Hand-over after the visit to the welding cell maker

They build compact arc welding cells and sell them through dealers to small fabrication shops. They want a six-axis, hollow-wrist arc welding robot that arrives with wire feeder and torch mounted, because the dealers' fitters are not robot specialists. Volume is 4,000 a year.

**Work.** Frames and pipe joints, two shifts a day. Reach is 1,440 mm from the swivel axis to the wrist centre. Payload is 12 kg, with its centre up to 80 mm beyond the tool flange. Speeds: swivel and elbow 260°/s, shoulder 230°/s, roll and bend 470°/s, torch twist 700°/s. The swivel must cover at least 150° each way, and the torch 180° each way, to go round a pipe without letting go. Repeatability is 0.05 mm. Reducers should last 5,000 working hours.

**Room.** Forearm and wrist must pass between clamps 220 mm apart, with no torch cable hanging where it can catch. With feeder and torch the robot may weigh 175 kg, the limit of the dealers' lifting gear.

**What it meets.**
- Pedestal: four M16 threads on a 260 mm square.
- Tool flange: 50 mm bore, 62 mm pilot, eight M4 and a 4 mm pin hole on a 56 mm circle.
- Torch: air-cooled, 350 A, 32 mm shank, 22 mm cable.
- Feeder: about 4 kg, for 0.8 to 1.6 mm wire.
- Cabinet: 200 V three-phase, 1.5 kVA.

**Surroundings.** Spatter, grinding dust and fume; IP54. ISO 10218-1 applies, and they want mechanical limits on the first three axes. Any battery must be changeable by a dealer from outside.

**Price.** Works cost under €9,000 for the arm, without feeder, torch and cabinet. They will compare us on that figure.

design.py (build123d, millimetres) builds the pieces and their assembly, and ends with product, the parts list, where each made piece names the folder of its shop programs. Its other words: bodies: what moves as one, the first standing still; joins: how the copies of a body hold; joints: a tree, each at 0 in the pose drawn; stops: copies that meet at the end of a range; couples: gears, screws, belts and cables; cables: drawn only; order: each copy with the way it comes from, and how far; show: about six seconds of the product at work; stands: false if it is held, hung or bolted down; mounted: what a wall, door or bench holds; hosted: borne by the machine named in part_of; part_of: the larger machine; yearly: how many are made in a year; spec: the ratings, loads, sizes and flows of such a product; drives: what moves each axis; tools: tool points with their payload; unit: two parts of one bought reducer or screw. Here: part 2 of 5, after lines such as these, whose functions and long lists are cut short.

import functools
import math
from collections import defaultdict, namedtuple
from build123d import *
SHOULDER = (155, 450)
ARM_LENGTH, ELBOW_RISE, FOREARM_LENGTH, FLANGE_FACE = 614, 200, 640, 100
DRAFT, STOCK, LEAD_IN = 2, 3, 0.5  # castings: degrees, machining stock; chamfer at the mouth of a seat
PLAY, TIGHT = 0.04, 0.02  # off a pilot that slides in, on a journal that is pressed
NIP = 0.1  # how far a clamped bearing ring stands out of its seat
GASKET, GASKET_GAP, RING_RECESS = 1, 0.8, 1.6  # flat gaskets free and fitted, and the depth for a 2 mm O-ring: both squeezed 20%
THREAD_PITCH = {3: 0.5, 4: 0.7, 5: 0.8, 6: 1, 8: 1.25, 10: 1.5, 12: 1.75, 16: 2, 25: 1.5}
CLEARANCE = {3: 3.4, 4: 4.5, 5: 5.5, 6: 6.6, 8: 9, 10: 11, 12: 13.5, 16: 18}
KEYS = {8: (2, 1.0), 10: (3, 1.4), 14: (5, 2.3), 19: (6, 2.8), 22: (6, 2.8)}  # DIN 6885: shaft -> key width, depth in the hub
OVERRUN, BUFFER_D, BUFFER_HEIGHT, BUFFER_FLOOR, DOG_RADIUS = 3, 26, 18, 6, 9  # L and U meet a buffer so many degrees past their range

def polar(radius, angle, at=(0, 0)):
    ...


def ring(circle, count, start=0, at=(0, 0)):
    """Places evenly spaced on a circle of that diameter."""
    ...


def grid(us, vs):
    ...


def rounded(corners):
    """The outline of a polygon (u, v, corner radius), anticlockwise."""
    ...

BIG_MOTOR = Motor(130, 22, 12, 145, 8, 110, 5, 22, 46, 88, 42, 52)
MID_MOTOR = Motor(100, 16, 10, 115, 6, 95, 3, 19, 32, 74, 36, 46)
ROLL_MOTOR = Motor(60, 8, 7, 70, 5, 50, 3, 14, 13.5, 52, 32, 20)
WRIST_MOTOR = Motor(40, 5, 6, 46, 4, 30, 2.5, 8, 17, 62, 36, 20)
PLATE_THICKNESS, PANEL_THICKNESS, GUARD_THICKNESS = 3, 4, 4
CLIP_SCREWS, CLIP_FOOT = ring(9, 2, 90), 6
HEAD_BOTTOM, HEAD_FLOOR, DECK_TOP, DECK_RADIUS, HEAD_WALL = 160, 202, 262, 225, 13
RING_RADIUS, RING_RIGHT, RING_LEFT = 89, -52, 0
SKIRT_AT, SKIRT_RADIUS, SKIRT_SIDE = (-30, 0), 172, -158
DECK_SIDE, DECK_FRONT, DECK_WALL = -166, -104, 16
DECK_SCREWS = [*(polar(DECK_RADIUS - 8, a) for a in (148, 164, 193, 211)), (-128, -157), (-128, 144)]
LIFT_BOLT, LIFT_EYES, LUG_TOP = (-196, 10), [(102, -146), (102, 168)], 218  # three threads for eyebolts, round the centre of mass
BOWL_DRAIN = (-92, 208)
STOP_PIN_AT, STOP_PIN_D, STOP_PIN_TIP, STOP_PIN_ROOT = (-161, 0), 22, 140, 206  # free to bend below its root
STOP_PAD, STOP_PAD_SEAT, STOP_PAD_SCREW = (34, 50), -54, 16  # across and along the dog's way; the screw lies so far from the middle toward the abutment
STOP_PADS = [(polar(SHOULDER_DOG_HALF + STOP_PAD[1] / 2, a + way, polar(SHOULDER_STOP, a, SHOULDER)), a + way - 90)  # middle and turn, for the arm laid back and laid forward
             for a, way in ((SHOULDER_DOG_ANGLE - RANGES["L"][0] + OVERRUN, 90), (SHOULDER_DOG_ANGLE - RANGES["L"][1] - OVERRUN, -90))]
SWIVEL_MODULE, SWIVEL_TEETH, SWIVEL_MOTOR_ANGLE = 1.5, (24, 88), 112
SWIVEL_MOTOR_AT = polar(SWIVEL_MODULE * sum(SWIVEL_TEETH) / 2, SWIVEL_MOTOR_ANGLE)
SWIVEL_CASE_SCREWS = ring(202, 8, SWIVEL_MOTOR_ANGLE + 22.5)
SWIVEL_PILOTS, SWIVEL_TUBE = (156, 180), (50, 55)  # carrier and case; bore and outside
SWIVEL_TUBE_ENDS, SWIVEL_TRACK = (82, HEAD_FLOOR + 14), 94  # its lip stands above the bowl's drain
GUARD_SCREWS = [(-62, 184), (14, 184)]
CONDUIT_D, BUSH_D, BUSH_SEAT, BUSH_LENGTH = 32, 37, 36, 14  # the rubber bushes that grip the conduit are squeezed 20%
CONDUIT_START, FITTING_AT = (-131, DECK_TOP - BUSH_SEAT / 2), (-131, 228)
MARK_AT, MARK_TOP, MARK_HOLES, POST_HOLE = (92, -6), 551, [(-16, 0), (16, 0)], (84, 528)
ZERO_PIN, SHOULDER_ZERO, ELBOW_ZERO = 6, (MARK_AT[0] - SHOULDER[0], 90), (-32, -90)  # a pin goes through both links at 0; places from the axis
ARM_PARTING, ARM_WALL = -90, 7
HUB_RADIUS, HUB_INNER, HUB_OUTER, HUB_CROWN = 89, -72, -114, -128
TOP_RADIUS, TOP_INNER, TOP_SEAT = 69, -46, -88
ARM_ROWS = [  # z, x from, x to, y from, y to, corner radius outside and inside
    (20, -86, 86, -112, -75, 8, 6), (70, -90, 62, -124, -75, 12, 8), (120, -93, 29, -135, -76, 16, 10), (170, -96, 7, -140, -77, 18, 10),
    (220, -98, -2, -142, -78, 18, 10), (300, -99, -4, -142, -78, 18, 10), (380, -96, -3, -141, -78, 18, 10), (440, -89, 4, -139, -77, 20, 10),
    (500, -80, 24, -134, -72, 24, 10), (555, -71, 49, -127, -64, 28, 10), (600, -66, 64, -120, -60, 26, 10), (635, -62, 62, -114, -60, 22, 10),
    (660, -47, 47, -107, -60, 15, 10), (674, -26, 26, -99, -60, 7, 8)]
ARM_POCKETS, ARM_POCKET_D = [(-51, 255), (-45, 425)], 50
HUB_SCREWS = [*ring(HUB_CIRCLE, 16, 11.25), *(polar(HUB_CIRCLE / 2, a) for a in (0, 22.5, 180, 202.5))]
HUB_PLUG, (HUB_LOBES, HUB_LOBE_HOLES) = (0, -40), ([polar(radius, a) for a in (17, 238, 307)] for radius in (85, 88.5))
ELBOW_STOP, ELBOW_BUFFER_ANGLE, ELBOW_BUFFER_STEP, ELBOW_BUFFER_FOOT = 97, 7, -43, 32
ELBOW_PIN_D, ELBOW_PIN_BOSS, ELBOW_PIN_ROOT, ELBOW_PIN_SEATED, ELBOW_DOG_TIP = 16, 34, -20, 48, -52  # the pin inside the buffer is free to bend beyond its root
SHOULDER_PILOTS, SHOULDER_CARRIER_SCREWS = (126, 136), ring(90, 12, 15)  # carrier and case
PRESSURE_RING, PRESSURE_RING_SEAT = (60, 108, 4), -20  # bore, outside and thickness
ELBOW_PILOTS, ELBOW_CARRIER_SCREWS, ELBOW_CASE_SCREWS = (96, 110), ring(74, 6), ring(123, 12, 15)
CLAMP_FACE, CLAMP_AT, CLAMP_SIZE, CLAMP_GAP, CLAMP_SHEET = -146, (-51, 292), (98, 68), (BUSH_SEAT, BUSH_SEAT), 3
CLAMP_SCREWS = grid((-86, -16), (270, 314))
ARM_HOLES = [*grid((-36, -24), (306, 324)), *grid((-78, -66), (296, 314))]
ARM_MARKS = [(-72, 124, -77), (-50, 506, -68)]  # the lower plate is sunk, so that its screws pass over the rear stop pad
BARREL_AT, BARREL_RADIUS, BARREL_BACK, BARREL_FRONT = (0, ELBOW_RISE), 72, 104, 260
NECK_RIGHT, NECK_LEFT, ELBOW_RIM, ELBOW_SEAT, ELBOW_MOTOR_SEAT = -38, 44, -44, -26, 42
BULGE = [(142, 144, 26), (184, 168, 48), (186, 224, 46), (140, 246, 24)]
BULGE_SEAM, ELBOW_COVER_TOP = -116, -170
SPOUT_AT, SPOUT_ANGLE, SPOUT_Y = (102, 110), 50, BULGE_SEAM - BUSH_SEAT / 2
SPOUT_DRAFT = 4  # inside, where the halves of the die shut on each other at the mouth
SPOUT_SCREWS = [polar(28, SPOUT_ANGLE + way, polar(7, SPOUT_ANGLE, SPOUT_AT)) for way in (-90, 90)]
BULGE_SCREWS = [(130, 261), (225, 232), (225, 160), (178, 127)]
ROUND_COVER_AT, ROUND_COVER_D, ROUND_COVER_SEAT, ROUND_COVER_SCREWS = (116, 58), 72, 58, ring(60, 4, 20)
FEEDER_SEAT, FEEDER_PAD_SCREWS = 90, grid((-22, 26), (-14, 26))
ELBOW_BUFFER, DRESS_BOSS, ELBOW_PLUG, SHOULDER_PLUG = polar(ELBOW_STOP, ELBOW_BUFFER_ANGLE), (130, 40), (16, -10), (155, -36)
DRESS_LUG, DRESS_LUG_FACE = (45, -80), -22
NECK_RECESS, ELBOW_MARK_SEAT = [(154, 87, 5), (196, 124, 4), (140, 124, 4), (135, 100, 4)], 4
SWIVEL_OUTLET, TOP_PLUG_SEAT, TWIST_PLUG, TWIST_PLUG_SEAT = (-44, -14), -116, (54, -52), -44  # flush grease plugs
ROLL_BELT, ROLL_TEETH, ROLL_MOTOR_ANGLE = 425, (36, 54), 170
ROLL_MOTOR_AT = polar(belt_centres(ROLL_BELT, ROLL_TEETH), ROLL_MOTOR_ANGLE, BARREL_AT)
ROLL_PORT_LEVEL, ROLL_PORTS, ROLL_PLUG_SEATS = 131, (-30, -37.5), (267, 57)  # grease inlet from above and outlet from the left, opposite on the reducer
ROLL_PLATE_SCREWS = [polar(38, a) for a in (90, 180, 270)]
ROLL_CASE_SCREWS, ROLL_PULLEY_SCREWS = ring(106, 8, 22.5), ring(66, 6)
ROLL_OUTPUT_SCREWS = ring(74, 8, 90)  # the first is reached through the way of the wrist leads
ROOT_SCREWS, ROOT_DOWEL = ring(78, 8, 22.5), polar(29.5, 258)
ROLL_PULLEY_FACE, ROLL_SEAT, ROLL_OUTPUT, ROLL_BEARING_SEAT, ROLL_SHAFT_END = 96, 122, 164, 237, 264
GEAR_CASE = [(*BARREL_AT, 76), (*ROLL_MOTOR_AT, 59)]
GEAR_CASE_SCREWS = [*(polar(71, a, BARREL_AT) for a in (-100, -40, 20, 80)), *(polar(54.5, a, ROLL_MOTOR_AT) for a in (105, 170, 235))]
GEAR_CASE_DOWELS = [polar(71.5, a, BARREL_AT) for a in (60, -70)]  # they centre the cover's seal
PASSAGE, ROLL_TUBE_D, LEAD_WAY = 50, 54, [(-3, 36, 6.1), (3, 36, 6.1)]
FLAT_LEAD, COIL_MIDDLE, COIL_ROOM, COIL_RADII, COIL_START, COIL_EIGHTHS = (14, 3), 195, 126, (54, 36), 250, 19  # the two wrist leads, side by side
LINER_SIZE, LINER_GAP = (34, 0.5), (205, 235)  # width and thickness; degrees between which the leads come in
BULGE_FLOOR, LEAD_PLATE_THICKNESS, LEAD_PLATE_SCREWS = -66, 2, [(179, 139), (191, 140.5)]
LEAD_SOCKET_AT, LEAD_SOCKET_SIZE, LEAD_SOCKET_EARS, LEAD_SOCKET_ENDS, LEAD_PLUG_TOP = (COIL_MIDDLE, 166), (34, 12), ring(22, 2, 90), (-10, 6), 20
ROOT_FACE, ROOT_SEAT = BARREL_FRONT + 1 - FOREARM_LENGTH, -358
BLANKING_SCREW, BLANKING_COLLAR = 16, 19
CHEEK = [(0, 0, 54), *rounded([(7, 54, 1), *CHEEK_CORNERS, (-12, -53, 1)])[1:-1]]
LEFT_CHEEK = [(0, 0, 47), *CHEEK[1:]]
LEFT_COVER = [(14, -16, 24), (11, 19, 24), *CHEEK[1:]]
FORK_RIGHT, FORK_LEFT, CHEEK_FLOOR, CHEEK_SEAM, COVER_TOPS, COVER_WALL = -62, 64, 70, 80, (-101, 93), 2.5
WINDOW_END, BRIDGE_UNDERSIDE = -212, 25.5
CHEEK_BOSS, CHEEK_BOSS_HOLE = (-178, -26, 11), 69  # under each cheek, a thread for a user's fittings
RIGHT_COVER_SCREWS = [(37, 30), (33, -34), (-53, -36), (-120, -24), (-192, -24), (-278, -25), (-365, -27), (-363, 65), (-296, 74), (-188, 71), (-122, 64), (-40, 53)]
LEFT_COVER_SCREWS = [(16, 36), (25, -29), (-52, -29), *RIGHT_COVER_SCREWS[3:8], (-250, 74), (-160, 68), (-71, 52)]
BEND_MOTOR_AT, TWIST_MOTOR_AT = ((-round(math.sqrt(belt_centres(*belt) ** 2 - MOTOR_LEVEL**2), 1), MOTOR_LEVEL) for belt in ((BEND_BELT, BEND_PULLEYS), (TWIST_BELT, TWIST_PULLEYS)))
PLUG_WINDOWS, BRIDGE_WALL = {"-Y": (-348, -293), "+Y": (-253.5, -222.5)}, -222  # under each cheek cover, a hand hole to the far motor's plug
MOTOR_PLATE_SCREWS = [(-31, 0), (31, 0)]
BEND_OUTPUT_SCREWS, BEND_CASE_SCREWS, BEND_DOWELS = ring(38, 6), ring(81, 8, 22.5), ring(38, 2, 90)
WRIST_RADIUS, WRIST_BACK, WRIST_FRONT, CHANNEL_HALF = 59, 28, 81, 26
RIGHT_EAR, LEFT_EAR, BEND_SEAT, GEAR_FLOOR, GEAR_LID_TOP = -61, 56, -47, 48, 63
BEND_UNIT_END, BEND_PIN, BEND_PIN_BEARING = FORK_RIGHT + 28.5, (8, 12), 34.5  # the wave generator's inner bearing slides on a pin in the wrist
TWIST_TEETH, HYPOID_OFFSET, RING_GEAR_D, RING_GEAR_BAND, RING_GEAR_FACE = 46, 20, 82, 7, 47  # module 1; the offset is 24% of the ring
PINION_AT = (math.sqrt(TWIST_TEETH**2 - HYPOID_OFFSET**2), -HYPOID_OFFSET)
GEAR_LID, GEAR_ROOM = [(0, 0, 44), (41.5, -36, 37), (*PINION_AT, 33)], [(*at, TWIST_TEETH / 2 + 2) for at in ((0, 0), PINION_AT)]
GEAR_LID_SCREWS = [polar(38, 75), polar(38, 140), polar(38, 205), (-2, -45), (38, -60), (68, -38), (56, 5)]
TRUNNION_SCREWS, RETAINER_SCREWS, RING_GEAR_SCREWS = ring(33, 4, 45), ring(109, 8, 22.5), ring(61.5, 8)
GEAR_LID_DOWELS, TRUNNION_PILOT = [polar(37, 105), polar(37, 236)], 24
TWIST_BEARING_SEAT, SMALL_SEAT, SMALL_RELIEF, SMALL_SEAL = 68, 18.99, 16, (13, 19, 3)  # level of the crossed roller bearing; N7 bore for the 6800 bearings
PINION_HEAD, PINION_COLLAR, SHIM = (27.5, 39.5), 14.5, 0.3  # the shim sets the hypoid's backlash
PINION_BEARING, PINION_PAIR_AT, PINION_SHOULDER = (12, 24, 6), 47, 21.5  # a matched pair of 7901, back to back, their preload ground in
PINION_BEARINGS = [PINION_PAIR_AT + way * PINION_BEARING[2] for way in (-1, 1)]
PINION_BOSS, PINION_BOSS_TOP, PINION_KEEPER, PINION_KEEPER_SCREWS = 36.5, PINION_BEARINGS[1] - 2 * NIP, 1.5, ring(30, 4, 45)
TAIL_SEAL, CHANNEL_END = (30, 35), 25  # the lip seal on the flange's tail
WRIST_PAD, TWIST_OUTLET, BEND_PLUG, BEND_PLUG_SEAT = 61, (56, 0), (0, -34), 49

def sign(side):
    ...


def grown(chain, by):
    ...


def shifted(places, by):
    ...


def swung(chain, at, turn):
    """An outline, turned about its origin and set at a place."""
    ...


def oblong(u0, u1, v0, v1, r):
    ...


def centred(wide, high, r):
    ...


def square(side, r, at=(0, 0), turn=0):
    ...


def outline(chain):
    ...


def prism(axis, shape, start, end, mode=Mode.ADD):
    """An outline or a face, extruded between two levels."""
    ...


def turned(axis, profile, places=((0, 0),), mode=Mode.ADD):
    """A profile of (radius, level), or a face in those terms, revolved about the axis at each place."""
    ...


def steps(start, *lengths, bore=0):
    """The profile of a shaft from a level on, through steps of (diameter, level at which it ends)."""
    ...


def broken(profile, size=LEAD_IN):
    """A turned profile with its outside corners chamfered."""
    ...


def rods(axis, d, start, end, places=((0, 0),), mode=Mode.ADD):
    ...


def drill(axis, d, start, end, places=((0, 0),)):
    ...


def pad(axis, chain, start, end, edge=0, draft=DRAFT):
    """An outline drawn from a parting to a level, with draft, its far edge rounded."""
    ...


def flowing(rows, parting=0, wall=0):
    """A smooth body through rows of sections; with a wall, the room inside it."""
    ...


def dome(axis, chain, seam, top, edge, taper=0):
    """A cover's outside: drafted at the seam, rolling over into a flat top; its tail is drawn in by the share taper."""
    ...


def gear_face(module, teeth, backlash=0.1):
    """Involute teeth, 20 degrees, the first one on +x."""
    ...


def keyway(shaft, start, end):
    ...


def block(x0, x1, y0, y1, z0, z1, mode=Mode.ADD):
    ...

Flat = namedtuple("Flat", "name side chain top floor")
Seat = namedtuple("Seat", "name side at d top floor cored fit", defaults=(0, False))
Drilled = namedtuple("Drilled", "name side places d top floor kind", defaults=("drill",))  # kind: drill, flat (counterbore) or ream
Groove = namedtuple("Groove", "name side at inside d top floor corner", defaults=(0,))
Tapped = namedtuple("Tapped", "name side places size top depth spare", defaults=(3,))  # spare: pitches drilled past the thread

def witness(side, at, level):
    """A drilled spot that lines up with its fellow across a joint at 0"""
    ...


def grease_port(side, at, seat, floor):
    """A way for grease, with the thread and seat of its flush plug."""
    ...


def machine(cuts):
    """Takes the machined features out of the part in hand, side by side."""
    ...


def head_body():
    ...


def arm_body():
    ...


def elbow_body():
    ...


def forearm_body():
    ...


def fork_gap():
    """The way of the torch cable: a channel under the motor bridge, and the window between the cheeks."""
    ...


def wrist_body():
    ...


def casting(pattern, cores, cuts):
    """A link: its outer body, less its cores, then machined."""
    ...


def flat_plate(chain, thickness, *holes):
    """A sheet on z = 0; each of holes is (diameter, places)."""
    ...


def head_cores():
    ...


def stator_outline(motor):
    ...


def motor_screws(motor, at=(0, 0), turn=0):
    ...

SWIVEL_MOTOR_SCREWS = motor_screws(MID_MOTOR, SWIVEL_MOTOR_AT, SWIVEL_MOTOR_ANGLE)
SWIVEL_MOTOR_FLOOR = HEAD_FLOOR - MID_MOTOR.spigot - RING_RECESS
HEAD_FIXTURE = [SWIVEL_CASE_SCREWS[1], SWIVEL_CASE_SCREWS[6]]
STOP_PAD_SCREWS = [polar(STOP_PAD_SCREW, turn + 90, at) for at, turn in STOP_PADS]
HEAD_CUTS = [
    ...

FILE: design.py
    Seat("cable tube seat", "-Z", (0, 0), SWIVEL_TUBE[1], 184, HEAD_FLOOR + STOCK + 1, 48, True),
    Tapped("reducer screws", "-Z", SWIVEL_CASE_SCREWS, 10, HEAD_BOTTOM, 22),
    Drilled("fixture holes", "-Z", HEAD_FIXTURE, 8.5, HEAD_BOTTOM, HEAD_FLOOR + STOCK + 1),
    Flat("deck", "+Z", oblong(-232, DECK_FRONT + 14, -176, 164, 12), DECK_TOP + 24, DECK_TOP),
    Flat("conduit notch", "+Z", oblong(-140, -80, CONDUIT_START[0] - BUSH_SEAT / 2, CONDUIT_START[0] + BUSH_SEAT / 2, 12), DECK_TOP, DECK_TOP - BUSH_SEAT),
    Flat("swivel motor seat", "+Z", square(MID_MOTOR.flange + 2, MID_MOTOR.corner + 1, SWIVEL_MOTOR_AT, SWIVEL_MOTOR_ANGLE), HEAD_FLOOR + STOCK + 1, HEAD_FLOOR),
    Flat("tube lip seat", "+Z", [(*at, 5.5) for at in ring(57, 8, 22.5)], HEAD_FLOOR + STOCK + 1, HEAD_FLOOR),
    Seat("swivel motor pilot", "+Z", SWIVEL_MOTOR_AT, MID_MOTOR.pilot, HEAD_FLOOR, SWIVEL_MOTOR_FLOOR, 0, True),
    Seat("pinion room", "+Z", SWIVEL_MOTOR_AT, 44, SWIVEL_MOTOR_FLOOR, 169),
    Tapped("swivel motor screws", "+Z", SWIVEL_MOTOR_SCREWS, 6, HEAD_FLOOR, 11.5),
    Tapped("deck screws", "+Z", DECK_SCREWS, 6, DECK_TOP, 11),
    Tapped("lifting point", "+Z", [LIFT_BOLT], 16, DECK_TOP, 26),
    Seat("stop pin seat", "+Z", STOP_PIN_AT, STOP_PIN_D, DECK_TOP, STOP_PIN_ROOT - 1, 0, True),
    *(Seat("eyebolt seat", "+Z", at, 30, LUG_TOP + 5, LUG_TOP) for at in LIFT_EYES),
    Tapped("eyebolts", "+Z", LIFT_EYES, 12, LUG_TOP, 24),
    Tapped("swivel grease outlet", "-Z", [SWIVEL_OUTLET], 8, 184, 24),
    Flat("zero mark post", "+Z", oblong(MARK_AT[0] - 32, MARK_AT[0] + 32, -24, 12, 12), MARK_TOP + STOCK + 1, MARK_TOP),
    Tapped("zero mark screws", "+Z", shifted(MARK_HOLES, MARK_AT), 4, MARK_TOP, 8),
    Drilled("plug seat", "+Z", [SHOULDER_PLUG], 16, 541, 537, "flat"),
    Drilled("grease way", "+Z", [SHOULDER_PLUG], 6.75, 537, 466),
    Tapped("shoulder grease inlet", "+Z", [SHOULDER_PLUG], 8, 537, 12),
    Flat("shoulder reducer face", "-Y", [(*SHOULDER, RING_RADIUS + 1)], RING_RIGHT - STOCK - 1, RING_RIGHT),
    Seat("shoulder reducer pilot", "-Y", SHOULDER, SHOULDER_PILOTS[0], RING_RIGHT, -48, 30, True),
    Seat("o-ring recess", "-Y", SHOULDER, 50, -48, -48 + RING_RECESS, 30),
    Drilled("carrier screw holes", "-Y", shifted(SHOULDER_CARRIER_SCREWS, SHOULDER), CLEARANCE[10], -48, -16),
    Flat("guard seat", "-Y", oblong(-104, 46, 164, 200, 11), -174, SKIRT_SIDE),
    *(Flat("stop pad seat", "-Y", swung(centred(STOP_PAD[0] + 10, STOP_PAD[1], 10), *place), STOP_PAD_SEAT - BUFFER_HEIGHT, STOP_PAD_SEAT) for place in STOP_PADS),
    Tapped("stop pad screws", "-Y", STOP_PAD_SCREWS, 6, STOP_PAD_SEAT, 10),
    Drilled("zero pin hole", "-Y", shifted([SHOULDER_ZERO], SHOULDER), ZERO_PIN, -18, 7, "ream"),
    Tapped("post hole", "-Y", [POST_HOLE], 6, -17, 11),
    Tapped("guard screws", "-Y", GUARD_SCREWS, 6, SKIRT_SIDE, 11),
    Drilled("conduit fitting seat", "-Y", [FITTING_AT], 36, DECK_SIDE - 3, DECK_SIDE, "flat"),
    Tapped("conduit fitting thread", "-Y", [FITTING_AT], 25, DECK_SIDE, 20),
    Flat("shoulder motor seat", "+Y", square(BIG_MOTOR.flange + 2, BIG_MOTOR.corner + 1, SHOULDER), 30, RING_LEFT),
    Seat("shoulder motor pilot", "+Y", SHOULDER, BIG_MOTOR.pilot, RING_LEFT, PRESSURE_RING_SEAT, 30, True),
    Seat("input gear way", "+Y", SHOULDER, 40, -20, -49, 30),
    Seat("oil seal seat", "+Y", SHOULDER, 50, -20, -28, 40, True),
    Tapped("shoulder motor screws", "+Y", motor_screws(BIG_MOTOR, SHOULDER), 8, RING_LEFT, 20),
    Drilled("drain", "+Y", [BOWL_DRAIN], 10, 158, 126, "flat"),
    witness("+X", (0, HEAD_BOTTOM + 5), 146)]


def make_turning_head():
    return casting(head_body(), head_cores(), HEAD_CUTS)


STOP_PIN_PROFILE = broken(steps(STOP_PIN_TIP, (STOP_PIN_D - PLAY, STOP_PIN_ROOT + 10), (STOP_PIN_D + 2 * TIGHT, DECK_TOP - 0.5)), 1)
SWIVEL_TUBE_PROFILE = broken(steps(SWIVEL_TUBE_ENDS[0], (SWIVEL_TUBE[1] - PLAY, 183), (SWIVEL_TUBE[1] + 4 * TIGHT, HEAD_FLOOR), (62, SWIVEL_TUBE_ENDS[1]), bore=SWIVEL_TUBE[0]))
SWIVEL_PINION_PROFILE = broken(steps(0, (SWIVEL_MODULE * (SWIVEL_TEETH[0] + 2), 13), (31, 22), bore=MID_MOTOR.shaft), 0.3)
SWIVEL_PINION_CUTS = [Tapped("set screw", "-X", [(0, 17.5)], 4, -15.5, 8)]


def turned_piece(profile, cuts=()):
    with BuildPart() as part:
        turned("Z", profile)
        machine(cuts)
    return part.part


def gear_piece(profile, module, teeth, span, shaft=0, cuts=()):
    """A turned blank with teeth over that span, and a keyway for the shaft."""
    body = module * (teeth / 2 - 1.5)
    with BuildPart() as part:
        turned("Z", [(min(r, body), z) for r, z in profile if r < body or z in span])
        prism("Z", gear_face(module, teeth).make_holes([Wire.make_circle(body - 0.5)]), *span)
        if shaft:
            keyway(shaft, -1, 30)
        machine(cuts)
    return part.part


def make_stop_pin():
    """On an overrun it bends against the lug of the base at 1400 N m and 28 kN, and is then renewed. The arm, stretched out
    with 12 kg at full speed, brings 814 J, which bend it by 33 degrees"""
    return turned_piece(STOP_PIN_PROFILE)


def make_swivel_tube():
    return turned_piece(SWIVEL_TUBE_PROFILE)


def make_swivel_pinion():
    return gear_piece(SWIVEL_PINION_PROFILE, SWIVEL_MODULE, SWIVEL_TEETH[0], (0, 13), MID_MOTOR.shaft, SWIVEL_PINION_CUTS)


DECK_COVER = [(*polar(DECK_RADIUS - 7.9, 139), 8), (0, 0, DECK_RADIUS), (*polar(DECK_RADIUS - 7.9, 226), 8), (DECK_FRONT - 12, -151, 14), (DECK_FRONT - 6, 145, 8)]
HOSE_CLIP_AT = (-120, -62)


def make_deck_cover():
    return flat_plate(DECK_COVER, PLATE_THICKNESS, (CLEARANCE[6], DECK_SCREWS), (CLEARANCE[16], [LIFT_BOLT]), (3, shifted(CLIP_SCREWS, HOSE_CLIP_AT)))


def make_conduit_guard():
    return flat_plate(rounded([(-96, 170, 5), (38, 170, 5), (36, 250, 50), (0, 282, 16), (-52, 246, 20), (-70, 198, 10), (-96, 198, 5)]), GUARD_THICKNESS, (CLEARANCE[6], GUARD_SCREWS))


def make_zero_mark_plate():
    return flat_plate(oblong(-22, 22, -7, 7, 2), 2, (CLEARANCE[4], MARK_HOLES), (ZERO_PIN + 1, [(0, 0)]))


def make_pressure_ring():
    """It spreads the shoulder's twelve M10, at 38 kN each, to 90 MPa on the casting; they hold 3000 N m by friction"""
    bore, outside, thickness = PRESSURE_RING
    return flat_plate([(0, 0, outside / 2)], thickness, (bore, [(0, 0)]), (CLEARANCE[10], SHOULDER_CARRIER_SCREWS))


# ================================================================ lower arm
@functools.cache
def arm_cores():
    with BuildPart() as shank:
        add(flowing(ARM_ROWS[2:11], ARM_PARTING - 10, ARM_WALL))
        block(-150, 150, -200, 0, 166, 548, Mode.INTERSECT)
        rods("Y", ARM_POCKET_D, -100, -45, ARM_POCKETS)
    with BuildPart() as hub:
        turned("Y", broken(steps(-116, (106, -102), (130, -40)), 3))
    with BuildPart() as top:
        turned("Y", broken(steps(-104, (44, -15)), 4), [(0, ARM_LENGTH)])
    return [shank.part, hub.part, top.part]


TOP_SCREWS = shifted(ELBOW_CARRIER_SCREWS, (0, ARM_LENGTH))
HUB_CUTS = [
    Flat("shoulder hub face", "+Y", [(0, 0, HUB_RADIUS + 2)], HUB_INNER + STOCK + 1, HUB_INNER),
    Seat("shoulder reducer pilot", "+Y", (0, 0), SHOULDER_PILOTS[1], HUB_INNER, -105, 100, True),
    Seat("carrier room", "+Y", (0, 0), 112, -105, -118),
    Drilled("hub screw seats", "-Y", HUB_SCREWS, 14, HUB_OUTER - 16, HUB_OUTER - 1, "flat"),
    Drilled("hub screw holes", "-Y", HUB_SCREWS, CLEARANCE[8], HUB_OUTER - 1, HUB_INNER + 1),
    Drilled("lobe spot faces", "-Y", HUB_LOBE_HOLES, 7, HUB_OUTER - STOCK, HUB_OUTER + 2.5, "flat"),
    Tapped("lobe holes", "-Y", HUB_LOBE_HOLES, 4, HUB_OUTER + 2.5, 8),
    Drilled("plug seat", "-Y", [HUB_PLUG], 16, HUB_CROWN - 1, HUB_CROWN + 1, "flat"),
    Tapped("grease outlet", "-Y", [HUB_PLUG], 8, HUB_CROWN + 1, 12)]
SHANK_CUTS = [
    Flat("elbow hub face", "+Y", [(0, ARM_LENGTH, TOP_RADIUS + 2)], TOP_INNER + STOCK + 1, TOP_INNER),
    Seat("elbow reducer pilot", "+Y", (0, ARM_LENGTH), ELBOW_PILOTS[0], TOP_INNER, -50, 42, True),
    Seat("o-ring recess", "+Y", (0, ARM_LENGTH), 54, -50, -50 - RING_RECESS, 42),
    Tapped("dress holes", "+Y", ARM_HOLES, 6, -77, 11),
    Drilled("zero pin hole", "+Y", [SHOULDER_ZERO], ZERO_PIN, -74, -86, "ream"),
    Drilled("zero pin hole", "+Y", shifted([ELBOW_ZERO], (0, ARM_LENGTH)), ZERO_PIN, -67, -79, "ream"),
    *(Flat("zero mark seat", "+Y", oblong(x - 11, x + 11, z - 30, z + 30, 9.5), y + STOCK, y) for x, z, y in ARM_MARKS),
    *(Tapped("zero mark screws", "+Y", [(x, z + u) for u, _ in MARK_HOLES], 4, y, 15) for x, z, y in ARM_MARKS),
    Drilled("elbow screw counterbores", "-Y", TOP_SCREWS, 18, -128, TOP_SEAT, "flat"),
    Drilled("elbow screw holes", "-Y", TOP_SCREWS, CLEARANCE[10], TOP_SEAT, -49),
    Drilled("elbow plug seat", "-Y", [(0, ARM_LENGTH)], 10, TOP_PLUG_SEAT - 5, TOP_PLUG_SEAT, "flat"),
    Tapped("elbow grease outlet", "-Y", [(0, ARM_LENGTH)], 8, TOP_PLUG_SEAT, 15),
    Flat("conduit clamp seat", "-Y", oblong(-110, 8, 246, 338, 7), CLAMP_FACE - STOCK - 1, CLAMP_FACE),
    Tapped("conduit clamp screws", "-Y", CLAMP_SCREWS, 6, CLAMP_FACE, 21)]


def make_lower_arm():
    return casting(arm_body(), arm_cores(), [*HUB_CUTS, *SHANK_CUTS])


def make_conduit_clamp():
    """A saddle over the harness conduit; its feet lie on z = 0."""
    (long, wide), (gap, high), t = CLAMP_SIZE, CLAMP_GAP, CLAMP_SHEET
    under = rounded([(long, -30, 5), (long, 0, 5), (gap / 2, 0, 2 * t), (gap / 2, high, t), (-gap / 2, high, t), (-gap / 2, 0, 2 * t), (-long, 0, 5), (-long, -30, 5)])
    with BuildPart() as part:
        prism("Y", grown(under, t), -wide / 2, wide / 2)
        prism("Y", under, -wide, wide, Mode.SUBTRACT)
        block(-long / 2, long / 2, -wide, wide, -1, 2 * high, Mode.INTERSECT)
        drill("Z", CLEARANCE[6], 0, t, shifted(CLAMP_SCREWS, (-CLAMP_AT[0], -CLAMP_AT[1])))
        drill("Z", 3, high, high + t, CLIP_SCREWS)
    return part.part


# ================================================================ elbow housing and roll drive
GLAND_AT, GLAND_D = (66, 62), 20  # the elbow motor's plug passes before the slit grommet goes in
ROLL_WINDOW = square(ROLL_MOTOR.flange + 3, 10.5)


@functools.cache
def elbow_cores():
    with BuildPart() as rooms:
        turned("X", broken(steps(70, (88, 140), (COIL_ROOM, 228), (100, 295)), 3), [BARREL_AT])
        prism("Y", grown(BULGE, -12), -150, BULGE_FLOOR)
        prism("Y", oblong(160, 216, 146, 236, 14), -70, -20)  # window between bulge and barrel
        prism("Y", [(124, 44, 8), (208, 150, 14), (158, 160, 14), (84, 104, -33), (56, 58, 8), (66, 44, 8)], -27, 33)
        prism("Y", [(79, -8, 8), (124, 44, 8), (66, 44, 8), (0, 0, -70)], ELBOW_PIN_ROOT + 8, 33)
        drill("Y", ELBOW_PIN_BOSS, -27, 33, [ELBOW_BUFFER])  # boss of the stop pin, from wall to wall
        prism("Y", oblong(-28, 70, 61, 73, 5), -6, 18)  # pocket under the feeder pad
        rods("Y", 48, 0, 90, [ROUND_COVER_AT])
    with BuildPart() as reducer:
        turned("Y", broken(steps(-75, (105, 10), (31, 39.7), (90, 75)), 2))
    return [rooms.part, reducer.part]


ELBOW_CUTS = [
    Flat("reducer rim", "-Y", [(0, 0, 78)], ELBOW_RIM - STOCK - 1, ELBOW_RIM),
    Seat("reducer flange recess", "-Y", (0, 0), 135, ELBOW_RIM, ELBOW_SEAT, 100),
    Seat("reducer pilot", "-Y", (0, 0), ELBOW_PILOTS[1], ELBOW_SEAT, 12, 26, True),
    Tapped("reducer screws", "-Y", ELBOW_CASE_SCREWS, 5, ELBOW_SEAT, 15),
    Drilled("boss face", "-Y", [DRESS_BOSS], 24, -49, -47, "flat"),
    Tapped("dress boss", "-Y", [DRESS_BOSS], 8, -47, 12),
    Tapped("dress lug", "-Y", [DRESS_LUG], 6, DRESS_LUG_FACE, 14),
    Seat("buffer seat", "-Y", ELBOW_BUFFER, ELBOW_BUFFER_FOOT, NECK_RIGHT - 1, ELBOW_PIN_ROOT),
    Drilled("stop pin seat", "-Y", [ELBOW_BUFFER], ELBOW_PIN_D, ELBOW_PIN_ROOT, ELBOW_PIN_ROOT + ELBOW_PIN_SEATED + 2, "ream"),
    Seat("stop pin seat", "-Y", ELBOW_BUFFER, ELBOW_PIN_D, ELBOW_PIN_ROOT, ELBOW_PIN_ROOT + 2 * LEAD_IN, ELBOW_PIN_D, True),
    Flat("cover face", "-Y", grown(BULGE, 1.5), BULGE_SEAM - STOCK - 1, BULGE_SEAM),
    Tapped("cover screws", "-Y", BULGE_SCREWS, 4, BULGE_SEAM, 10),
    Tapped("lead plate screws", "-Y", LEAD_PLATE_SCREWS, 4, BULGE_FLOOR, 10),
    Flat("motor seat", "+Y", square(MID_MOTOR.flange + 3, MID_MOTOR.corner + 1), ELBOW_MOTOR_SEAT + STOCK + 1, ELBOW_MOTOR_SEAT),
    Seat("motor pilot", "+Y", (0, 0), MID_MOTOR.pilot, ELBOW_MOTOR_SEAT, ELBOW_MOTOR_SEAT - 4, 26, True),
    Seat("input gear way", "+Y", (0, 0), 36, ELBOW_MOTOR_SEAT - 4, 11, 26),
    Seat("oil seal seat", "+Y", (0, 0), 42, ELBOW_MOTOR_SEAT - 4, 28, 36, True),
    Tapped("motor screws", "+Y", motor_screws(MID_MOTOR), 6, ELBOW_MOTOR_SEAT, 12),
    Flat("round cover face", "+Y", [(*ROUND_COVER_AT, ROUND_COVER_D / 2 + 4)], ROUND_COVER_SEAT + STOCK + 1, ROUND_COVER_SEAT),
    Tapped("round cover screws", "+Y", shifted(ROUND_COVER_SCREWS, ROUND_COVER_AT), 4, ROUND_COVER_SEAT, 9),
    Flat("gear case face", "-X", grown(GEAR_CASE, 2), BARREL_BACK - STOCK - 1, BARREL_BACK),
    Seat("roll reducer recess", "-X", BARREL_AT, 118, BARREL_BACK, ROLL_SEAT, 86),
    Seat("roll reducer pilot", "-X", BARREL_AT, 96, ROLL_SEAT, 144, 86, True),
    Flat("roll motor window", "-X", shifted(ROLL_WINDOW, ROLL_MOTOR_AT), BARREL_BACK, 164),

    Tapped("roll reducer screws", "-X", shifted(ROLL_CASE_SCREWS, BARREL_AT), 4, ROLL_SEAT, 11.5),
    Tapped("motor plate screws", "-X", shifted(ROLL_PLATE_SCREWS, ROLL_MOTOR_AT), 4, BARREL_BACK, 7.2, 1.6),  # for a bottoming tap
    Tapped("gear cover screws", "-X", GEAR_CASE_SCREWS, 4, BARREL_BACK, 12),
    Drilled("dowel holes", "-X", GEAR_CASE_DOWELS, 4, BARREL_BACK, BARREL_BACK + 7, "ream"),
    Flat("barrel face", "+X", [(*BARREL_AT, BARREL_RADIUS + 3)], BARREL_FRONT + STOCK + 1, BARREL_FRONT),
    Seat("roll bearing seat", "+X", BARREL_AT, 115 - TIGHT, BARREL_FRONT, ROLL_BEARING_SEAT, 98, True),
    Seat("bearing relief", "+X", BARREL_AT, 108, ROLL_BEARING_SEAT, 224, 98),
    Drilled("grommet hole", "+Y", [GLAND_AT], GLAND_D, NECK_LEFT + 2, 22, "flat"),
    Drilled("tie hole", "+Y", [(133, 282)], 10, 13, -13),
    Flat("zero mark seat", "+Y", shifted(oblong(-30, 30, -15, 7.5, 5), ELBOW_ZERO), ELBOW_MARK_SEAT + STOCK, ELBOW_MARK_SEAT),
    Tapped("zero mark screws", "+Y", shifted(MARK_HOLES, ELBOW_ZERO), 4, ELBOW_MARK_SEAT, 8),
    Drilled("zero pin hole", "+Y", [ELBOW_ZERO], ZERO_PIN, ELBOW_MARK_SEAT, -28, "ream"),
    witness("-Z", (BARREL_FRONT - 3, 0), ELBOW_RISE - BARREL_RADIUS),
    Flat("feeder pad", "+Z", oblong(-42, 46, -33, 45, 11), FEEDER_SEAT + STOCK + 1, FEEDER_SEAT),
    Tapped("feeder bracket screws", "+Z", FEEDER_PAD_SCREWS, 8, FEEDER_SEAT, 17),
    Drilled("plug seat", "-X", [ELBOW_PLUG], 16, -89, -86, "flat"),
    Drilled("grease way", "-X", [ELBOW_PLUG], 6.75, -86, -6),
    Tapped("grease inlet", "-X", [ELBOW_PLUG], 8, -86, 12),
    *grease_port("+Z", (ROLL_PORT_LEVEL, ROLL_PORTS[0]), ROLL_PLUG_SEATS[0], ELBOW_RISE + 32),
    *grease_port("+Y", (ROLL_PORT_LEVEL, ELBOW_RISE + ROLL_PORTS[1]), ROLL_PLUG_SEATS[1], 23)]


def make_elbow_housing():
    return casting(elbow_body(), elbow_cores(), ELBOW_CUTS)


ELBOW_PIN_TIP = ELBOW_PIN_ROOT - ELBOW_BUFFER_STEP + BUFFER_HEIGHT
ELBOW_PIN_PROFILE = broken(steps(-ELBOW_PIN_SEATED, (ELBOW_PIN_D + 1.5 * TIGHT, -10), (ELBOW_PIN_D - PLAY, ELBOW_PIN_TIP)), 1)
ELBOW_PIN_THREAD = Tapped("thread for the puller", "+Z", [(0, 0)], 6, ELBOW_PIN_TIP, 10)


def make_elbow_stop_pin():
    """Its root lies on z = 0. On an overrun it bends against a dog of the lower arm, and is then drawn and renewed"""
    return turned_piece(ELBOW_PIN_PROFILE, [ELBOW_PIN_THREAD])


def cover_bodies(axis, chain, seam, top, edge, screws, seat, taper=0):
    """The outside of a die-cast cover, with a scallop for each screw head, and the room inside it."""
    up, rim = math.copysign(1, top - seam), outline(chain).outer_wire()
    outward = [(rim.closest_points(Vertex(*at, 0))[0] - Vector(*at)).normalized() * 7 for at in screws]
    scallops = [[(u, v, 5), (u + out.X, v + out.Y, 7)] for (u, v), out in zip(screws, outward)]
    with BuildPart() as outside:
        add(dome(axis, chain, seam, top, edge, taper))
        add([pad(axis, grown(scallop, abs(top - seat) / 30 - 0.5), top + up, seat, 0.8) for scallop in scallops], mode=Mode.SUBTRACT)
    with BuildPart() as room:
        add(dome(axis, grown(chain, -COVER_WALL), seam - up, top - up * COVER_WALL, edge - 1, taper * 1.1))
        add([pad(axis, grown(scallop, abs(top - seam) / 28 + 1.7), top, seam - 2 * up) for scallop in scallops], mode=Mode.SUBTRACT)
    return outside.part, room.part


def cover_holes(side, screws, seam, seat):
    return [Drilled("screw holes", side, screws, CLEARANCE[4], seam, seat - sign(side))]


def along_spout(way, aside=0):
    return polar(aside, SPOUT_ANGLE + 90, polar(way, SPOUT_ANGLE, SPOUT_AT))


@functools.cache
def elbow_cover_bodies():
    shell, hollow = cover_bodies("Y", BULGE, BULGE_SEAM, ELBOW_COVER_TOP, 20, BULGE_SCREWS, BULGE_SEAM - 4)
    arch = lambda r, start, draft=DRAFT: pad("Y", [(*along_spout(-18), r + 1.2), (*along_spout(46), r + 1.2)], start, SPOUT_Y - r, r - 1.5, draft)
    with BuildPart() as spout:
        add(arch(BUSH_SEAT / 2 + 3, BULGE_SEAM))
        add(pad("Y", square(80, 3, along_spout(39), SPOUT_ANGLE), BULGE_SEAM + 1, ELBOW_COVER_TOP), mode=Mode.INTERSECT)
    with BuildPart() as outside:
        add([shell, spout.part, pad("Y", [(*at, 6.5) for at in SPOUT_SCREWS], BULGE_SEAM, BULGE_SEAM - 4)])
    with BuildPart() as room:
        add([hollow, arch(BUSH_SEAT / 2, BULGE_SEAM + 1.5, SPOUT_DRAFT)])
        prism("X", shifted([(min(y, 0), z, r) for y, z, r in ROLL_WINDOW], ROLL_MOTOR_AT), 108, 126)  # notch that squeezes the roll motor's collar
    return outside.part, room.part


ELBOW_COVER_CUTS = cover_holes("+Y", [*BULGE_SCREWS, *SPOUT_SCREWS], BULGE_SEAM, BULGE_SEAM - 4)


def make_elbow_cover():
    outside, room = elbow_cover_bodies()
    return casting(outside, [room], ELBOW_COVER_CUTS)


def make_conduit_strap():
    """It squeezes the conduit's bush into the spout, and shuts the spout from behind"""
    corners = ((0.5, -34.5, 6), (13.5, -34.5, 6), (15, -23, 4), (26, -22, 2), (42, 14, 1), (42, 24, 2), (15, 24, 4), (13.5, 34.5, 6), (0.5, 34.5, 6))
    with BuildPart() as part:
        add(flat_plate(rounded([(*along_spout(way, aside), r) for way, aside, r in corners]), 4, (4, SPOUT_SCREWS)))
        prism("Z", grown(BULGE, 0.8), 0, 4, Mode.SUBTRACT)
    return part.part


SPOUT_FOOT = 19.1  # half the width of the arch at the seam
SPOUT_CROWN = SPOUT_FOOT - BUSH_SEAT * math.tan(math.radians(SPOUT_DRAFT))
SPOUT_BUSH = grown(rounded([(-SPOUT_FOOT, -BUSH_SEAT / 2, 0.1), (SPOUT_FOOT, -BUSH_SEAT / 2, 0.1), (SPOUT_CROWN, BUSH_SEAT / 2, 16.5), (-SPOUT_CROWN, BUSH_SEAT / 2, 16.5)]), (BUSH_D - BUSH_SEAT) / 2)


def make_spout_bush():
    """It fills the whole arch of the spout, corners and all, and the strap squeezes it 20% on to the conduit"""
    return flat_plate(SPOUT_BUSH, BUSH_LENGTH, (CONDUIT_D, [(0, 0)]))


def make_round_cover():
    return flat_plate([(0, 0, ROUND_COVER_D / 2)], PLATE_THICKNESS, (CLEARANCE[4], ROUND_COVER_SCREWS))


GEAR_COVER_TOP, GEAR_COVER_BOSS, GEAR_COVER_RIM = 80, 72, 100


@functools.cache
def gear_cover_bodies():
    with BuildPart() as outside:
        add(pad("X", GEAR_CASE, BARREL_BACK, GEAR_COVER_RIM))
        add(pad("X", grown(GEAR_CASE, -9.5), BARREL_BACK, GEAR_COVER_TOP, 5))
        add(pad("X", [(*BARREL_AT, 39)], GEAR_COVER_TOP + 1, GEAR_COVER_BOSS, 1.5))
    with BuildPart() as room:
        add(pad("X", grown(GEAR_CASE, -9.5 - COVER_WALL), BARREL_BACK + 1, GEAR_COVER_TOP + COVER_WALL, 2.5))
        add(pad("X", [(*BARREL_AT, 33.6)], GEAR_COVER_TOP + 4, GEAR_COVER_BOSS + 3))
        add(pad("X", [(*BARREL_AT, 28.5)], GEAR_COVER_TOP, GEAR_COVER_BOSS - 1))
    return outside.part, room.part


GEAR_COVER_CUTS = [Seat("oil seal seat", "+X", BARREL_AT, 68, GEAR_COVER_TOP + COVER_WALL, GEAR_COVER_BOSS + COVER_WALL, 56, True),
                   Drilled("dowel holes", "+X", GEAR_CASE_DOWELS, 4.02, BARREL_BACK, GEAR_COVER_RIM - 2, "ream"),
                   *cover_holes("+X", GEAR_CASE_SCREWS, BARREL_BACK, GEAR_COVER_RIM)]


def make_roll_gear_cover():
    outside, room = gear_cover_bodies()
    return casting(outside, [room], GEAR_COVER_CUTS)


# The roll drive lies along z, which is the barrel's x
ROLL_PILOT, ROLL_NECK = 62, 60
ROLL_TRACK_D, ROLL_TRACK = 90 - 2 * PLAY, ROLL_BEARING_SEAT + 13  # the bearing slides over the seal's track on to its seat
ROLL_SHAFT_PROFILE = broken([(ROLL_TUBE_D / 2, ROLL_OUTPUT - 3), *steps(ROLL_OUTPUT - 3, (ROLL_PILOT - PLAY, ROLL_OUTPUT), (88, ROLL_OUTPUT + 8), (ROLL_NECK, ROLL_BEARING_SEAT - 4), (95, ROLL_BEARING_SEAT),
                             (90 + TIGHT, ROLL_TRACK), (ROLL_TRACK_D, ROLL_SHAFT_END), bore=PASSAGE)[1:], (PASSAGE / 2, ROLL_OUTPUT + 14), (ROLL_TUBE_D / 2, ROLL_OUTPUT + 14)])
ROLL_SHAFT_CUTS = [Tapped("forearm screws", "+Z", ROOT_SCREWS, 6, ROLL_SHAFT_END, 14),
                   Drilled("key access holes", "+Z", ROLL_OUTPUT_SCREWS[1:], 9, ROLL_SHAFT_END, ROLL_BEARING_SEAT - 5),
                   Drilled("dowel hole", "+Z", [ROOT_DOWEL], 4, ROLL_SHAFT_END, ROLL_SHAFT_END - 7, "ream"),
                   Flat("way of the wrist leads", "+Z", LEAD_WAY, ROLL_SHAFT_END, ROLL_BEARING_SEAT - 4.5),
                   Drilled("reducer screw holes", "-Z", ROLL_OUTPUT_SCREWS, CLEARANCE[5], ROLL_OUTPUT, ROLL_OUTPUT + 9)]
ROLL_TUBE_PROFILE = broken(steps(GEAR_COVER_BOSS - 2, (ROLL_TUBE_D - PLAY, ROLL_OUTPUT - 4), (ROLL_TUBE_D + 3 * TIGHT, ROLL_OUTPUT + 14), bore=PASSAGE))


def make_roll_shaft():
    return turned_piece(ROLL_SHAFT_PROFILE, ROLL_SHAFT_CUTS)


def make_roll_tube():
    return turned_piece(ROLL_TUBE_PROFILE)


def slotted_plate(chain, thickness, slots, slide, *holes):
    """A motor's plate, whose slots let it slide to tighten the belt."""
    with BuildPart() as part:
        add(flat_plate(chain, thickness, *holes))
        for u, v in slots:
            prism("Z", [(u + way * slide[0], v + way * slide[1], CLEARANCE[4] / 2) for way in (-1, 1)], 0, thickness, Mode.SUBTRACT)
    return part.part


def make_roll_motor_plate():
    return slotted_plate([(0, 0, 45)], 4, ROLL_PLATE_SCREWS, polar(1.2, ROLL_MOTOR_ANGLE), (ROLL_MOTOR.pilot + 0.2, [(0, 0)]), (CLEARANCE[5], motor_screws(ROLL_MOTOR)))


def make_roll_motor_collar():
    """Closed-cell foam round the motor, squeezed 30% by the window and by the notch of the elbow cover: it shuts both"""
    with BuildPart() as part:
        prism("Z", grown(ROLL_WINDOW, 1), 0, 10)
        prism("Z", grown(stator_outline(ROLL_MOTOR), -1), 0, 10, Mode.SUBTRACT)
    return part.part


def make_coil_liner():
    """A slippery strip, sprung into the barrel and bonded, that keeps the coiled leads off the cored wall"""
    (wide, thick), (end, start) = LINER_SIZE, LINER_GAP
    with BuildPart() as part:
        with BuildSketch(Plane.XZ.rotated((0, 0, start))), Locations(((COIL_ROOM - thick) / 2, 0)):
            Rectangle(thick, wide)
        revolve(axis=Axis.Z, revolution_arc=360 + end - start)
    return part.part


LEAD_SOCKET = centred(*LEAD_SOCKET_SIZE, 2)


def make_lead_plate():
    """It holds the socket at the fixed end of the coiled leads"""
    with BuildPart() as part:
        add(flat_plate(rounded([(174, 134, 3), (196, 135.5, 4), (216, 156, 6), (216, 182, 4), (174, 182, 3)]), LEAD_PLATE_THICKNESS,
                       (CLEARANCE[4], LEAD_PLATE_SCREWS), (3, shifted(LEAD_SOCKET_EARS, LEAD_SOCKET_AT))))
        prism("Z", shifted(grown(LEAD_SOCKET, 0.3), LEAD_SOCKET_AT), 0, LEAD_PLATE_THICKNESS, Mode.SUBTRACT)
    return part.part


# ================================================================ forearm
@functools.cache
def forearm_pattern():
    with BuildPart() as belt_rooms:
        for way, chain, screws in ((-1, CHEEK, RIGHT_COVER_SCREWS), (1, LEFT_COVER, LEFT_COVER_SCREWS)):
            add(pad("Y", grown(chain, -5), way * 90, way * (CHEEK_FLOOR + 1), 2, 3))
            add([pad("Y", [(*at, 6)], way * CHEEK_FLOOR, way * 91) for at in screws], mode=Mode.SUBTRACT)
        add(pad("Y", [(0, 0, 35)], CHEEK_FLOOR, 75, draft=10), mode=Mode.SUBTRACT)
    with BuildPart() as part:
        add(forearm_body())
        add(belt_rooms.part, mode=Mode.SUBTRACT)
    return part.part


@functools.cache
def forearm_cores():
    with BuildPart() as motor_room:
        prism("Y", rounded([(ROOT_SEAT + 2, 29.5, 1.5), (BRIDGE_WALL, 29.5, 1.5), (BRIDGE_WALL, 73, 5), (-337, 73, 5), (ROOT_SEAT + 2, 65, 5)]), -61, 61)
        for way, at in ((-1, BEND_MOTOR_AT), (1, TWIST_MOTOR_AT)):
            prism("Y", square(34, 5, at), 0, way * 105)
    return [fork_gap(), motor_room.part]


MOTOR_PLATE = [(34, 0, 7), (17, 16, 5), (-17, 16, 5), (-34, 0, 7), (-17, -16, 5), (17, -16, 5)]


def cheek_cuts(side, cheek, screws, motor_at):
    up, (x, z) = sign(side), motor_at
    return [Flat("cover face", side, grown(cheek, 2), up * (CHEEK_SEAM + STOCK + 1), up * CHEEK_SEAM),
            Tapped("cover screws", side, screws, 4, up * CHEEK_SEAM, 10),
            Flat("motor plate seat", side, shifted([(u * 1.06, v, r + 0.5) for u, v, r in MOTOR_PLATE], motor_at), up * CHEEK_SEAM, up * CHEEK_FLOOR),
            Flat("motor window", side, oblong(x - 23, x + 23, z - 20.5, z + 20.5, 5.2), up * CHEEK_FLOOR, up * 60),
            Flat("hand hole", side, oblong(*PLUG_WINDOWS[side], z - 15, z + 14, 6), up * (CHEEK_FLOOR + 3), up * 60),
            Tapped("motor plate screws", side, shifted(MOTOR_PLATE_SCREWS, motor_at), 4, up * CHEEK_FLOOR, 11)]


FOREARM_CUTS = [
    *cheek_cuts("+Y", LEFT_CHEEK, LEFT_COVER_SCREWS, TWIST_MOTOR_AT),
    Seat("bearing boss face", "+Y", (0, 0), 62, CHEEK_SEAM, 73, 49),
    Seat("wrist bearing seat", "+Y", (0, 0), 58 - TIGHT, 73, 66, 49, True),
    Seat("bearing relief", "+Y", (0, 0), 54, 66, FORK_LEFT - 1, 49),
    Drilled("bend reducer seat", "+Y", [(0, 0)], 50, FORK_RIGHT + 3, FORK_RIGHT, "flat"),
    *cheek_cuts("-Y", CHEEK, RIGHT_COVER_SCREWS, BEND_MOTOR_AT),
    Seat("screw seat", "-Y", (0, 0), 50, -CHEEK_FLOOR - 2, -CHEEK_FLOOR),
    Drilled("bend shaft way", "-Y", [(0, 0)], SMALL_RELIEF, -CHEEK_FLOOR, FORK_RIGHT + 3),
    Seat("bend shaft bearing seat", "-Y", (0, 0), SMALL_SEAT, -CHEEK_FLOOR, -65, SMALL_RELIEF, True),
    Drilled("reducer screw holes", "-Y", BEND_OUTPUT_SCREWS, CLEARANCE[4], -CHEEK_FLOOR, FORK_RIGHT + 3),
    Drilled("dowel holes", "-Y", BEND_DOWELS, 4, -CHEEK_FLOOR, FORK_RIGHT + 4, "ream"),
    Flat("root face", "-X", [(0, 0, BARREL_RADIUS + 2)], ROOT_FACE - STOCK - 1, ROOT_FACE),
    Seat("roll shaft pilot", "-X", (0, 0), 90, ROOT_FACE, ROOT_FACE + 3, 0, True),
    Seat("torch cable passage", "-X", (0, 0), PASSAGE, ROOT_FACE + 3, ROOT_SEAT + 3, 44),
    Drilled("root screw holes", "-X", ROOT_SCREWS, CLEARANCE[6], ROOT_FACE + 3, ROOT_SEAT + 3),
    Flat("way of the wrist leads", "-X", LEAD_WAY, ROOT_FACE + 3, ROOT_SEAT + 4),
    Drilled("dowel hole", "-X", [ROOT_DOWEL], 4.02, ROOT_FACE + 3, ROOT_FACE + 11, "ream"),
    Drilled("lower root screw seats", "+X", ROOT_SCREWS[4:], 16, ROOT_SEAT + 3, ROOT_SEAT, "flat"),
    Drilled("side root screw seats", "+X", ROOT_SCREWS[0:4:3], 16, ROOT_SEAT + 3, ROOT_SEAT, "flat"),
    Drilled("upper root screw seats and their driver holes", "+X", ROOT_SCREWS[1:3], BLANKING_SCREW - THREAD_PITCH[BLANKING_SCREW], WINDOW_END, ROOT_SEAT, "flat"),
    Drilled("blanking screw seats", "+X", ROOT_SCREWS[1:3], BLANKING_COLLAR + 1, WINDOW_END + 5, WINDOW_END - 0.5, "flat"),
    Tapped("blanking screws", "+X", ROOT_SCREWS[1:3], BLANKING_SCREW, WINDOW_END - 0.5, 14),
    Tapped("boss holes", "-Z", grid(CHEEK_BOSS[:1], (-CHEEK_BOSS_HOLE, CHEEK_BOSS_HOLE)), 4, CHEEK_BOSS[1] - 9, 5),
    witness("-Z", (ROOT_FACE + 4, 0), -BARREL_RADIUS),
    witness("+Z", (0, FORK_RIGHT - 5), 54.4)]


def make_forearm():
    return casting(forearm_pattern(), forearm_cores(), FOREARM_CUTS)


COVER_SEATS = (-CHEEK_SEAM - 6, CHEEK_SEAM + 4)
RIGHT_COVER_CUTS = cover_holes("+Y", RIGHT_COVER_SCREWS, -CHEEK_SEAM, COVER_SEATS[0])
LEFT_COVER_CUTS = cover_holes("-Y", LEFT_COVER_SCREWS, CHEEK_SEAM, COVER_SEATS[1])


def right_cover_bodies():
    return cover_bodies("Y", CHEEK, -CHEEK_SEAM, COVER_TOPS[0], 11, RIGHT_COVER_SCREWS, COVER_SEATS[0], 0.12)


def left_cover_bodies():
    return cover_bodies("Y", LEFT_COVER, CHEEK_SEAM, COVER_TOPS[1], 7, LEFT_COVER_SCREWS, COVER_SEATS[1], 0.06)


def make_right_cheek_cover():
    outside, room = right_cover_bodies()
    return casting(outside, [room], RIGHT_COVER_CUTS)


def make_left_cheek_cover():
    outside, room = left_cover_bodies()
    return casting(outside, [room], LEFT_COVER_CUTS)


def cheek_gasket(chain, screws):
    """A rim with an ear round each screw"""
    with BuildPart() as part:
        with BuildSketch() as window:
            add(outline(grown(chain, -5)))
            with Locations(*screws):
                Circle(5.6, mode=Mode.SUBTRACT)
        add(flat_plate(chain, GASKET, (CLEARANCE[4], screws)))
        extrude(window.sketch, GASKET, dir=(0, 0, 1), mode=Mode.SUBTRACT)
    return part.part


def make_right_cheek_gasket():
    return cheek_gasket(CHEEK, RIGHT_COVER_SCREWS)


def make_left_cheek_gasket():
    return cheek_gasket(LEFT_COVER, LEFT_COVER_SCREWS)


def make_bend_bearing_keeper():
    """Holds the bend shaft's outer bearing in, which alone locates the shaft and takes the thrust of the wave generator"""
    return flat_plate([(0, 0, 24)], 1, (SMALL_RELIEF, [(0, 0)]), (CLEARANCE[4], BEND_OUTPUT_SCREWS))


def make_wrist_motor_plate():
    return slotted_plate(MOTOR_PLATE, PLATE_THICKNESS, MOTOR_PLATE_SCREWS, (2, 0), (WRIST_MOTOR.pilot + 0.2, [(0, 0)]), (CLEARANCE[4], motor_screws(WRIST_MOTOR)[::2]))


# The input shafts of the wrist lie along z, which is the distance from the middle of the fork
SHAFT_D, SHAFT_COLLAR_D, SHAFT_COLLAR, END_FLOAT = 10, SMALL_SEAL[0], (55, 65), 0.3  # the collar is the seal's track, and wider than the key
PULLEY_HUB, END_WASHER = (72, 85.5), (4.3, 15, 1.5)  # one M4 clamps washer, hub, spacer and bearing to the collar
BEND_SHAFT_END, TWIST_SHAFT_END, SHAFT_TIP = 47.5, 43, PULLEY_HUB[1] - END_FLOAT
GEAR_KEY, PULLEY_KEY, KEYSEAT_FLOOR = (48.8, 54.8), (73, 85), 3.2  # square-ended; the peak of 2.7 N m gives 74 MPa in a steel hub and 37 MPa in a pulley
SHAFT_CUTS = [Flat("keyseat", "+X", [(0, z, KEYS[SHAFT_D][0] / 2) for z in span], SHAFT_COLLAR_D / 2 + 1, KEYSEAT_FLOOR) for span in (GEAR_KEY, PULLEY_KEY)]
DRAW_SCREW_WAY, END_THREAD = Drilled("way of the draw screw", "+Z", [(0, 0)], 4.2, SHAFT_TIP, BEND_SHAFT_END - 1), Tapped("end screw", "+Z", [(0, 0)], 4, SHAFT_TIP, 10)
DRAW_THREAD = (BEND_SHAFT_END - 0.5, 40.5)  # in the wave generator


def shaft_profile(end):
    return broken(steps(end, (SHAFT_D - 0.02, SHAFT_COLLAR[0]), (SHAFT_COLLAR_D, SHAFT_COLLAR[1]), (SHAFT_D + 0.005, CHEEK_FLOOR), (SHAFT_D - 0.01, SHAFT_TIP)), 0.3)


def make_bend_shaft():
    return turned_piece(shaft_profile(BEND_SHAFT_END), [*SHAFT_CUTS, DRAW_SCREW_WAY])


def make_twist_shaft():
    return turned_piece(shaft_profile(TWIST_SHAFT_END), [*SHAFT_CUTS, END_THREAD])


# ================================================================ wrist
@functools.cache
def wrist_pattern():
    with BuildPart() as part:
        add(wrist_body())
        add([pad("Y", [(0, 0, 43)], RIGHT_EAR - 2 * STOCK, BEND_SEAT - 2, 2, 5), pad("Y", [(0, 0, 28)], BEND_SEAT - 4, BEND_UNIT_END - 1.5, 2, 5),
             pad("Y", grown(GEAR_ROOM, -2), LEFT_EAR + 2 * STOCK, PINION_BOSS_TOP + 2, 2, 5), pad("Y", grown(GEAR_ROOM[:1], -5), LEFT_EAR, GEAR_FLOOR + 2, 2, 5)], mode=Mode.SUBTRACT)
    return part.part


@functools.cache
def wrist_cores():
    with BuildPart() as part:
        prism("Z", oblong(-80, CHANNEL_END, -CHANNEL_HALF, CHANNEL_HALF, 8), -95, 80)
        turned("X", steps(16, (44, RING_GEAR_FACE), (RING_GEAR_D - 3, 110)))
        prism("Y", oblong(37, 64, -64, -34, 8), -24, 28)  # grease room under the hypoid set
    return [part.part]


WRIST_CUTS = [
    Flat("right ear face", "-Y", oblong(-56, 84, -56, 56, 12), RIGHT_EAR - STOCK - 1, RIGHT_EAR),
    Seat("reducer recess", "-Y", (0, 0), 91, RIGHT_EAR, BEND_SEAT),
    Seat("reducer pilot", "-Y", (0, 0), 60, BEND_SEAT, BEND_UNIT_END + 0.5, 0, True),
    Drilled("bearing pin hole", "-Y", [(0, 0)], BEND_PIN[0] - TIGHT, BEND_UNIT_END + 0.5, 2 - CHANNEL_HALF, "ream"),
    Tapped("reducer screws", "-Y", BEND_CASE_SCREWS, 4, BEND_SEAT, 10.5),
    *grease_port("-Y", TWIST_PLUG, TWIST_PLUG_SEAT, -22),
    Flat("gear lid face", "+Y", oblong(-50, 90, -80, 50, 12), LEFT_EAR + STOCK + 1, LEFT_EAR),
    Flat("gear room", "+Y", GEAR_ROOM, LEFT_EAR, PINION_BOSS_TOP),
    Seat("twist gear room", "+Y", (0, 0), 2 * GEAR_ROOM[0][2], PINION_BOSS_TOP, GEAR_FLOOR),
    Groove("pinion gear room", "+Y", PINION_AT, PINION_BOSS, 2 * GEAR_ROOM[1][2], PINION_BOSS_TOP, GEAR_FLOOR),
    Drilled("hypoid pinion way", "+Y", [PINION_AT], 14, PINION_BOSS_TOP, PINION_HEAD[0] - 1, "flat"),
    Drilled("bearing relief", "+Y", [PINION_AT], 20, PINION_BOSS_TOP, PINION_HEAD[1] - 0.5, "flat"),
    Seat("pinion bearing seat", "+Y", PINION_AT, PINION_BEARING[1] + 0.01, PINION_BOSS_TOP, PINION_BEARINGS[0] - SHIM, 20, True),
    Tapped("keeper screws", "+Y", shifted(PINION_KEEPER_SCREWS, PINION_AT), 3, PINION_BOSS_TOP, 7.5),
    Drilled("bearing relief", "+Y", [(0, 0)], SMALL_RELIEF, GEAR_FLOOR, TWIST_SHAFT_END - 1.5, "flat"),
    Seat("twist shaft bearing seat", "+Y", (0, 0), SMALL_SEAT, GEAR_FLOOR, TWIST_SHAFT_END - END_FLOAT, SMALL_RELIEF, True),
    Tapped("gear lid screws", "+Y", GEAR_LID_SCREWS, 3, LEFT_EAR, 8),
    Drilled("dowel holes", "+Y", GEAR_LID_DOWELS, 4, LEFT_EAR, LEFT_EAR - 8, "ream"),
    Flat("front face", "+X", [(0, 0, WRIST_RADIUS + 2)], WRIST_FRONT + STOCK + 1, WRIST_FRONT - NIP),
    Seat("crossed roller seat", "+X", (0, 0), 100, WRIST_FRONT - NIP, TWIST_BEARING_SEAT, 76, True),
    Seat("bearing relief", "+X", (0, 0), 88, TWIST_BEARING_SEAT, TWIST_BEARING_SEAT - 3, 76),
    Seat("ring gear room", "+X", (0, 0), RING_GEAR_D + 2, TWIST_BEARING_SEAT - 3, RING_GEAR_FACE - 2, 42),
    Seat("oil seal seat", "+X", (0, 0), 63, RING_GEAR_FACE - 2, TAIL_SEAL[0], 42, True),
    Seat("torch cable passage", "+X", (0, 0), PASSAGE, TAIL_SEAL[0], 16, 42),
    Tapped("retainer screws", "+X", RETAINER_SCREWS, 3, WRIST_FRONT, 7),
    *grease_port("+Z", TWIST_OUTLET, WRIST_PAD, 42),
    *grease_port("+Z", BEND_PLUG, BEND_PLUG_SEAT, 22),
    *grease_port("-Z", BEND_PLUG, -BEND_PLUG_SEAT, -22),
    witness("+Z", (0, RIGHT_EAR + 4), 50)]


def make_wrist_housing():
    return casting(wrist_pattern(), wrist_cores(), WRIST_CUTS)
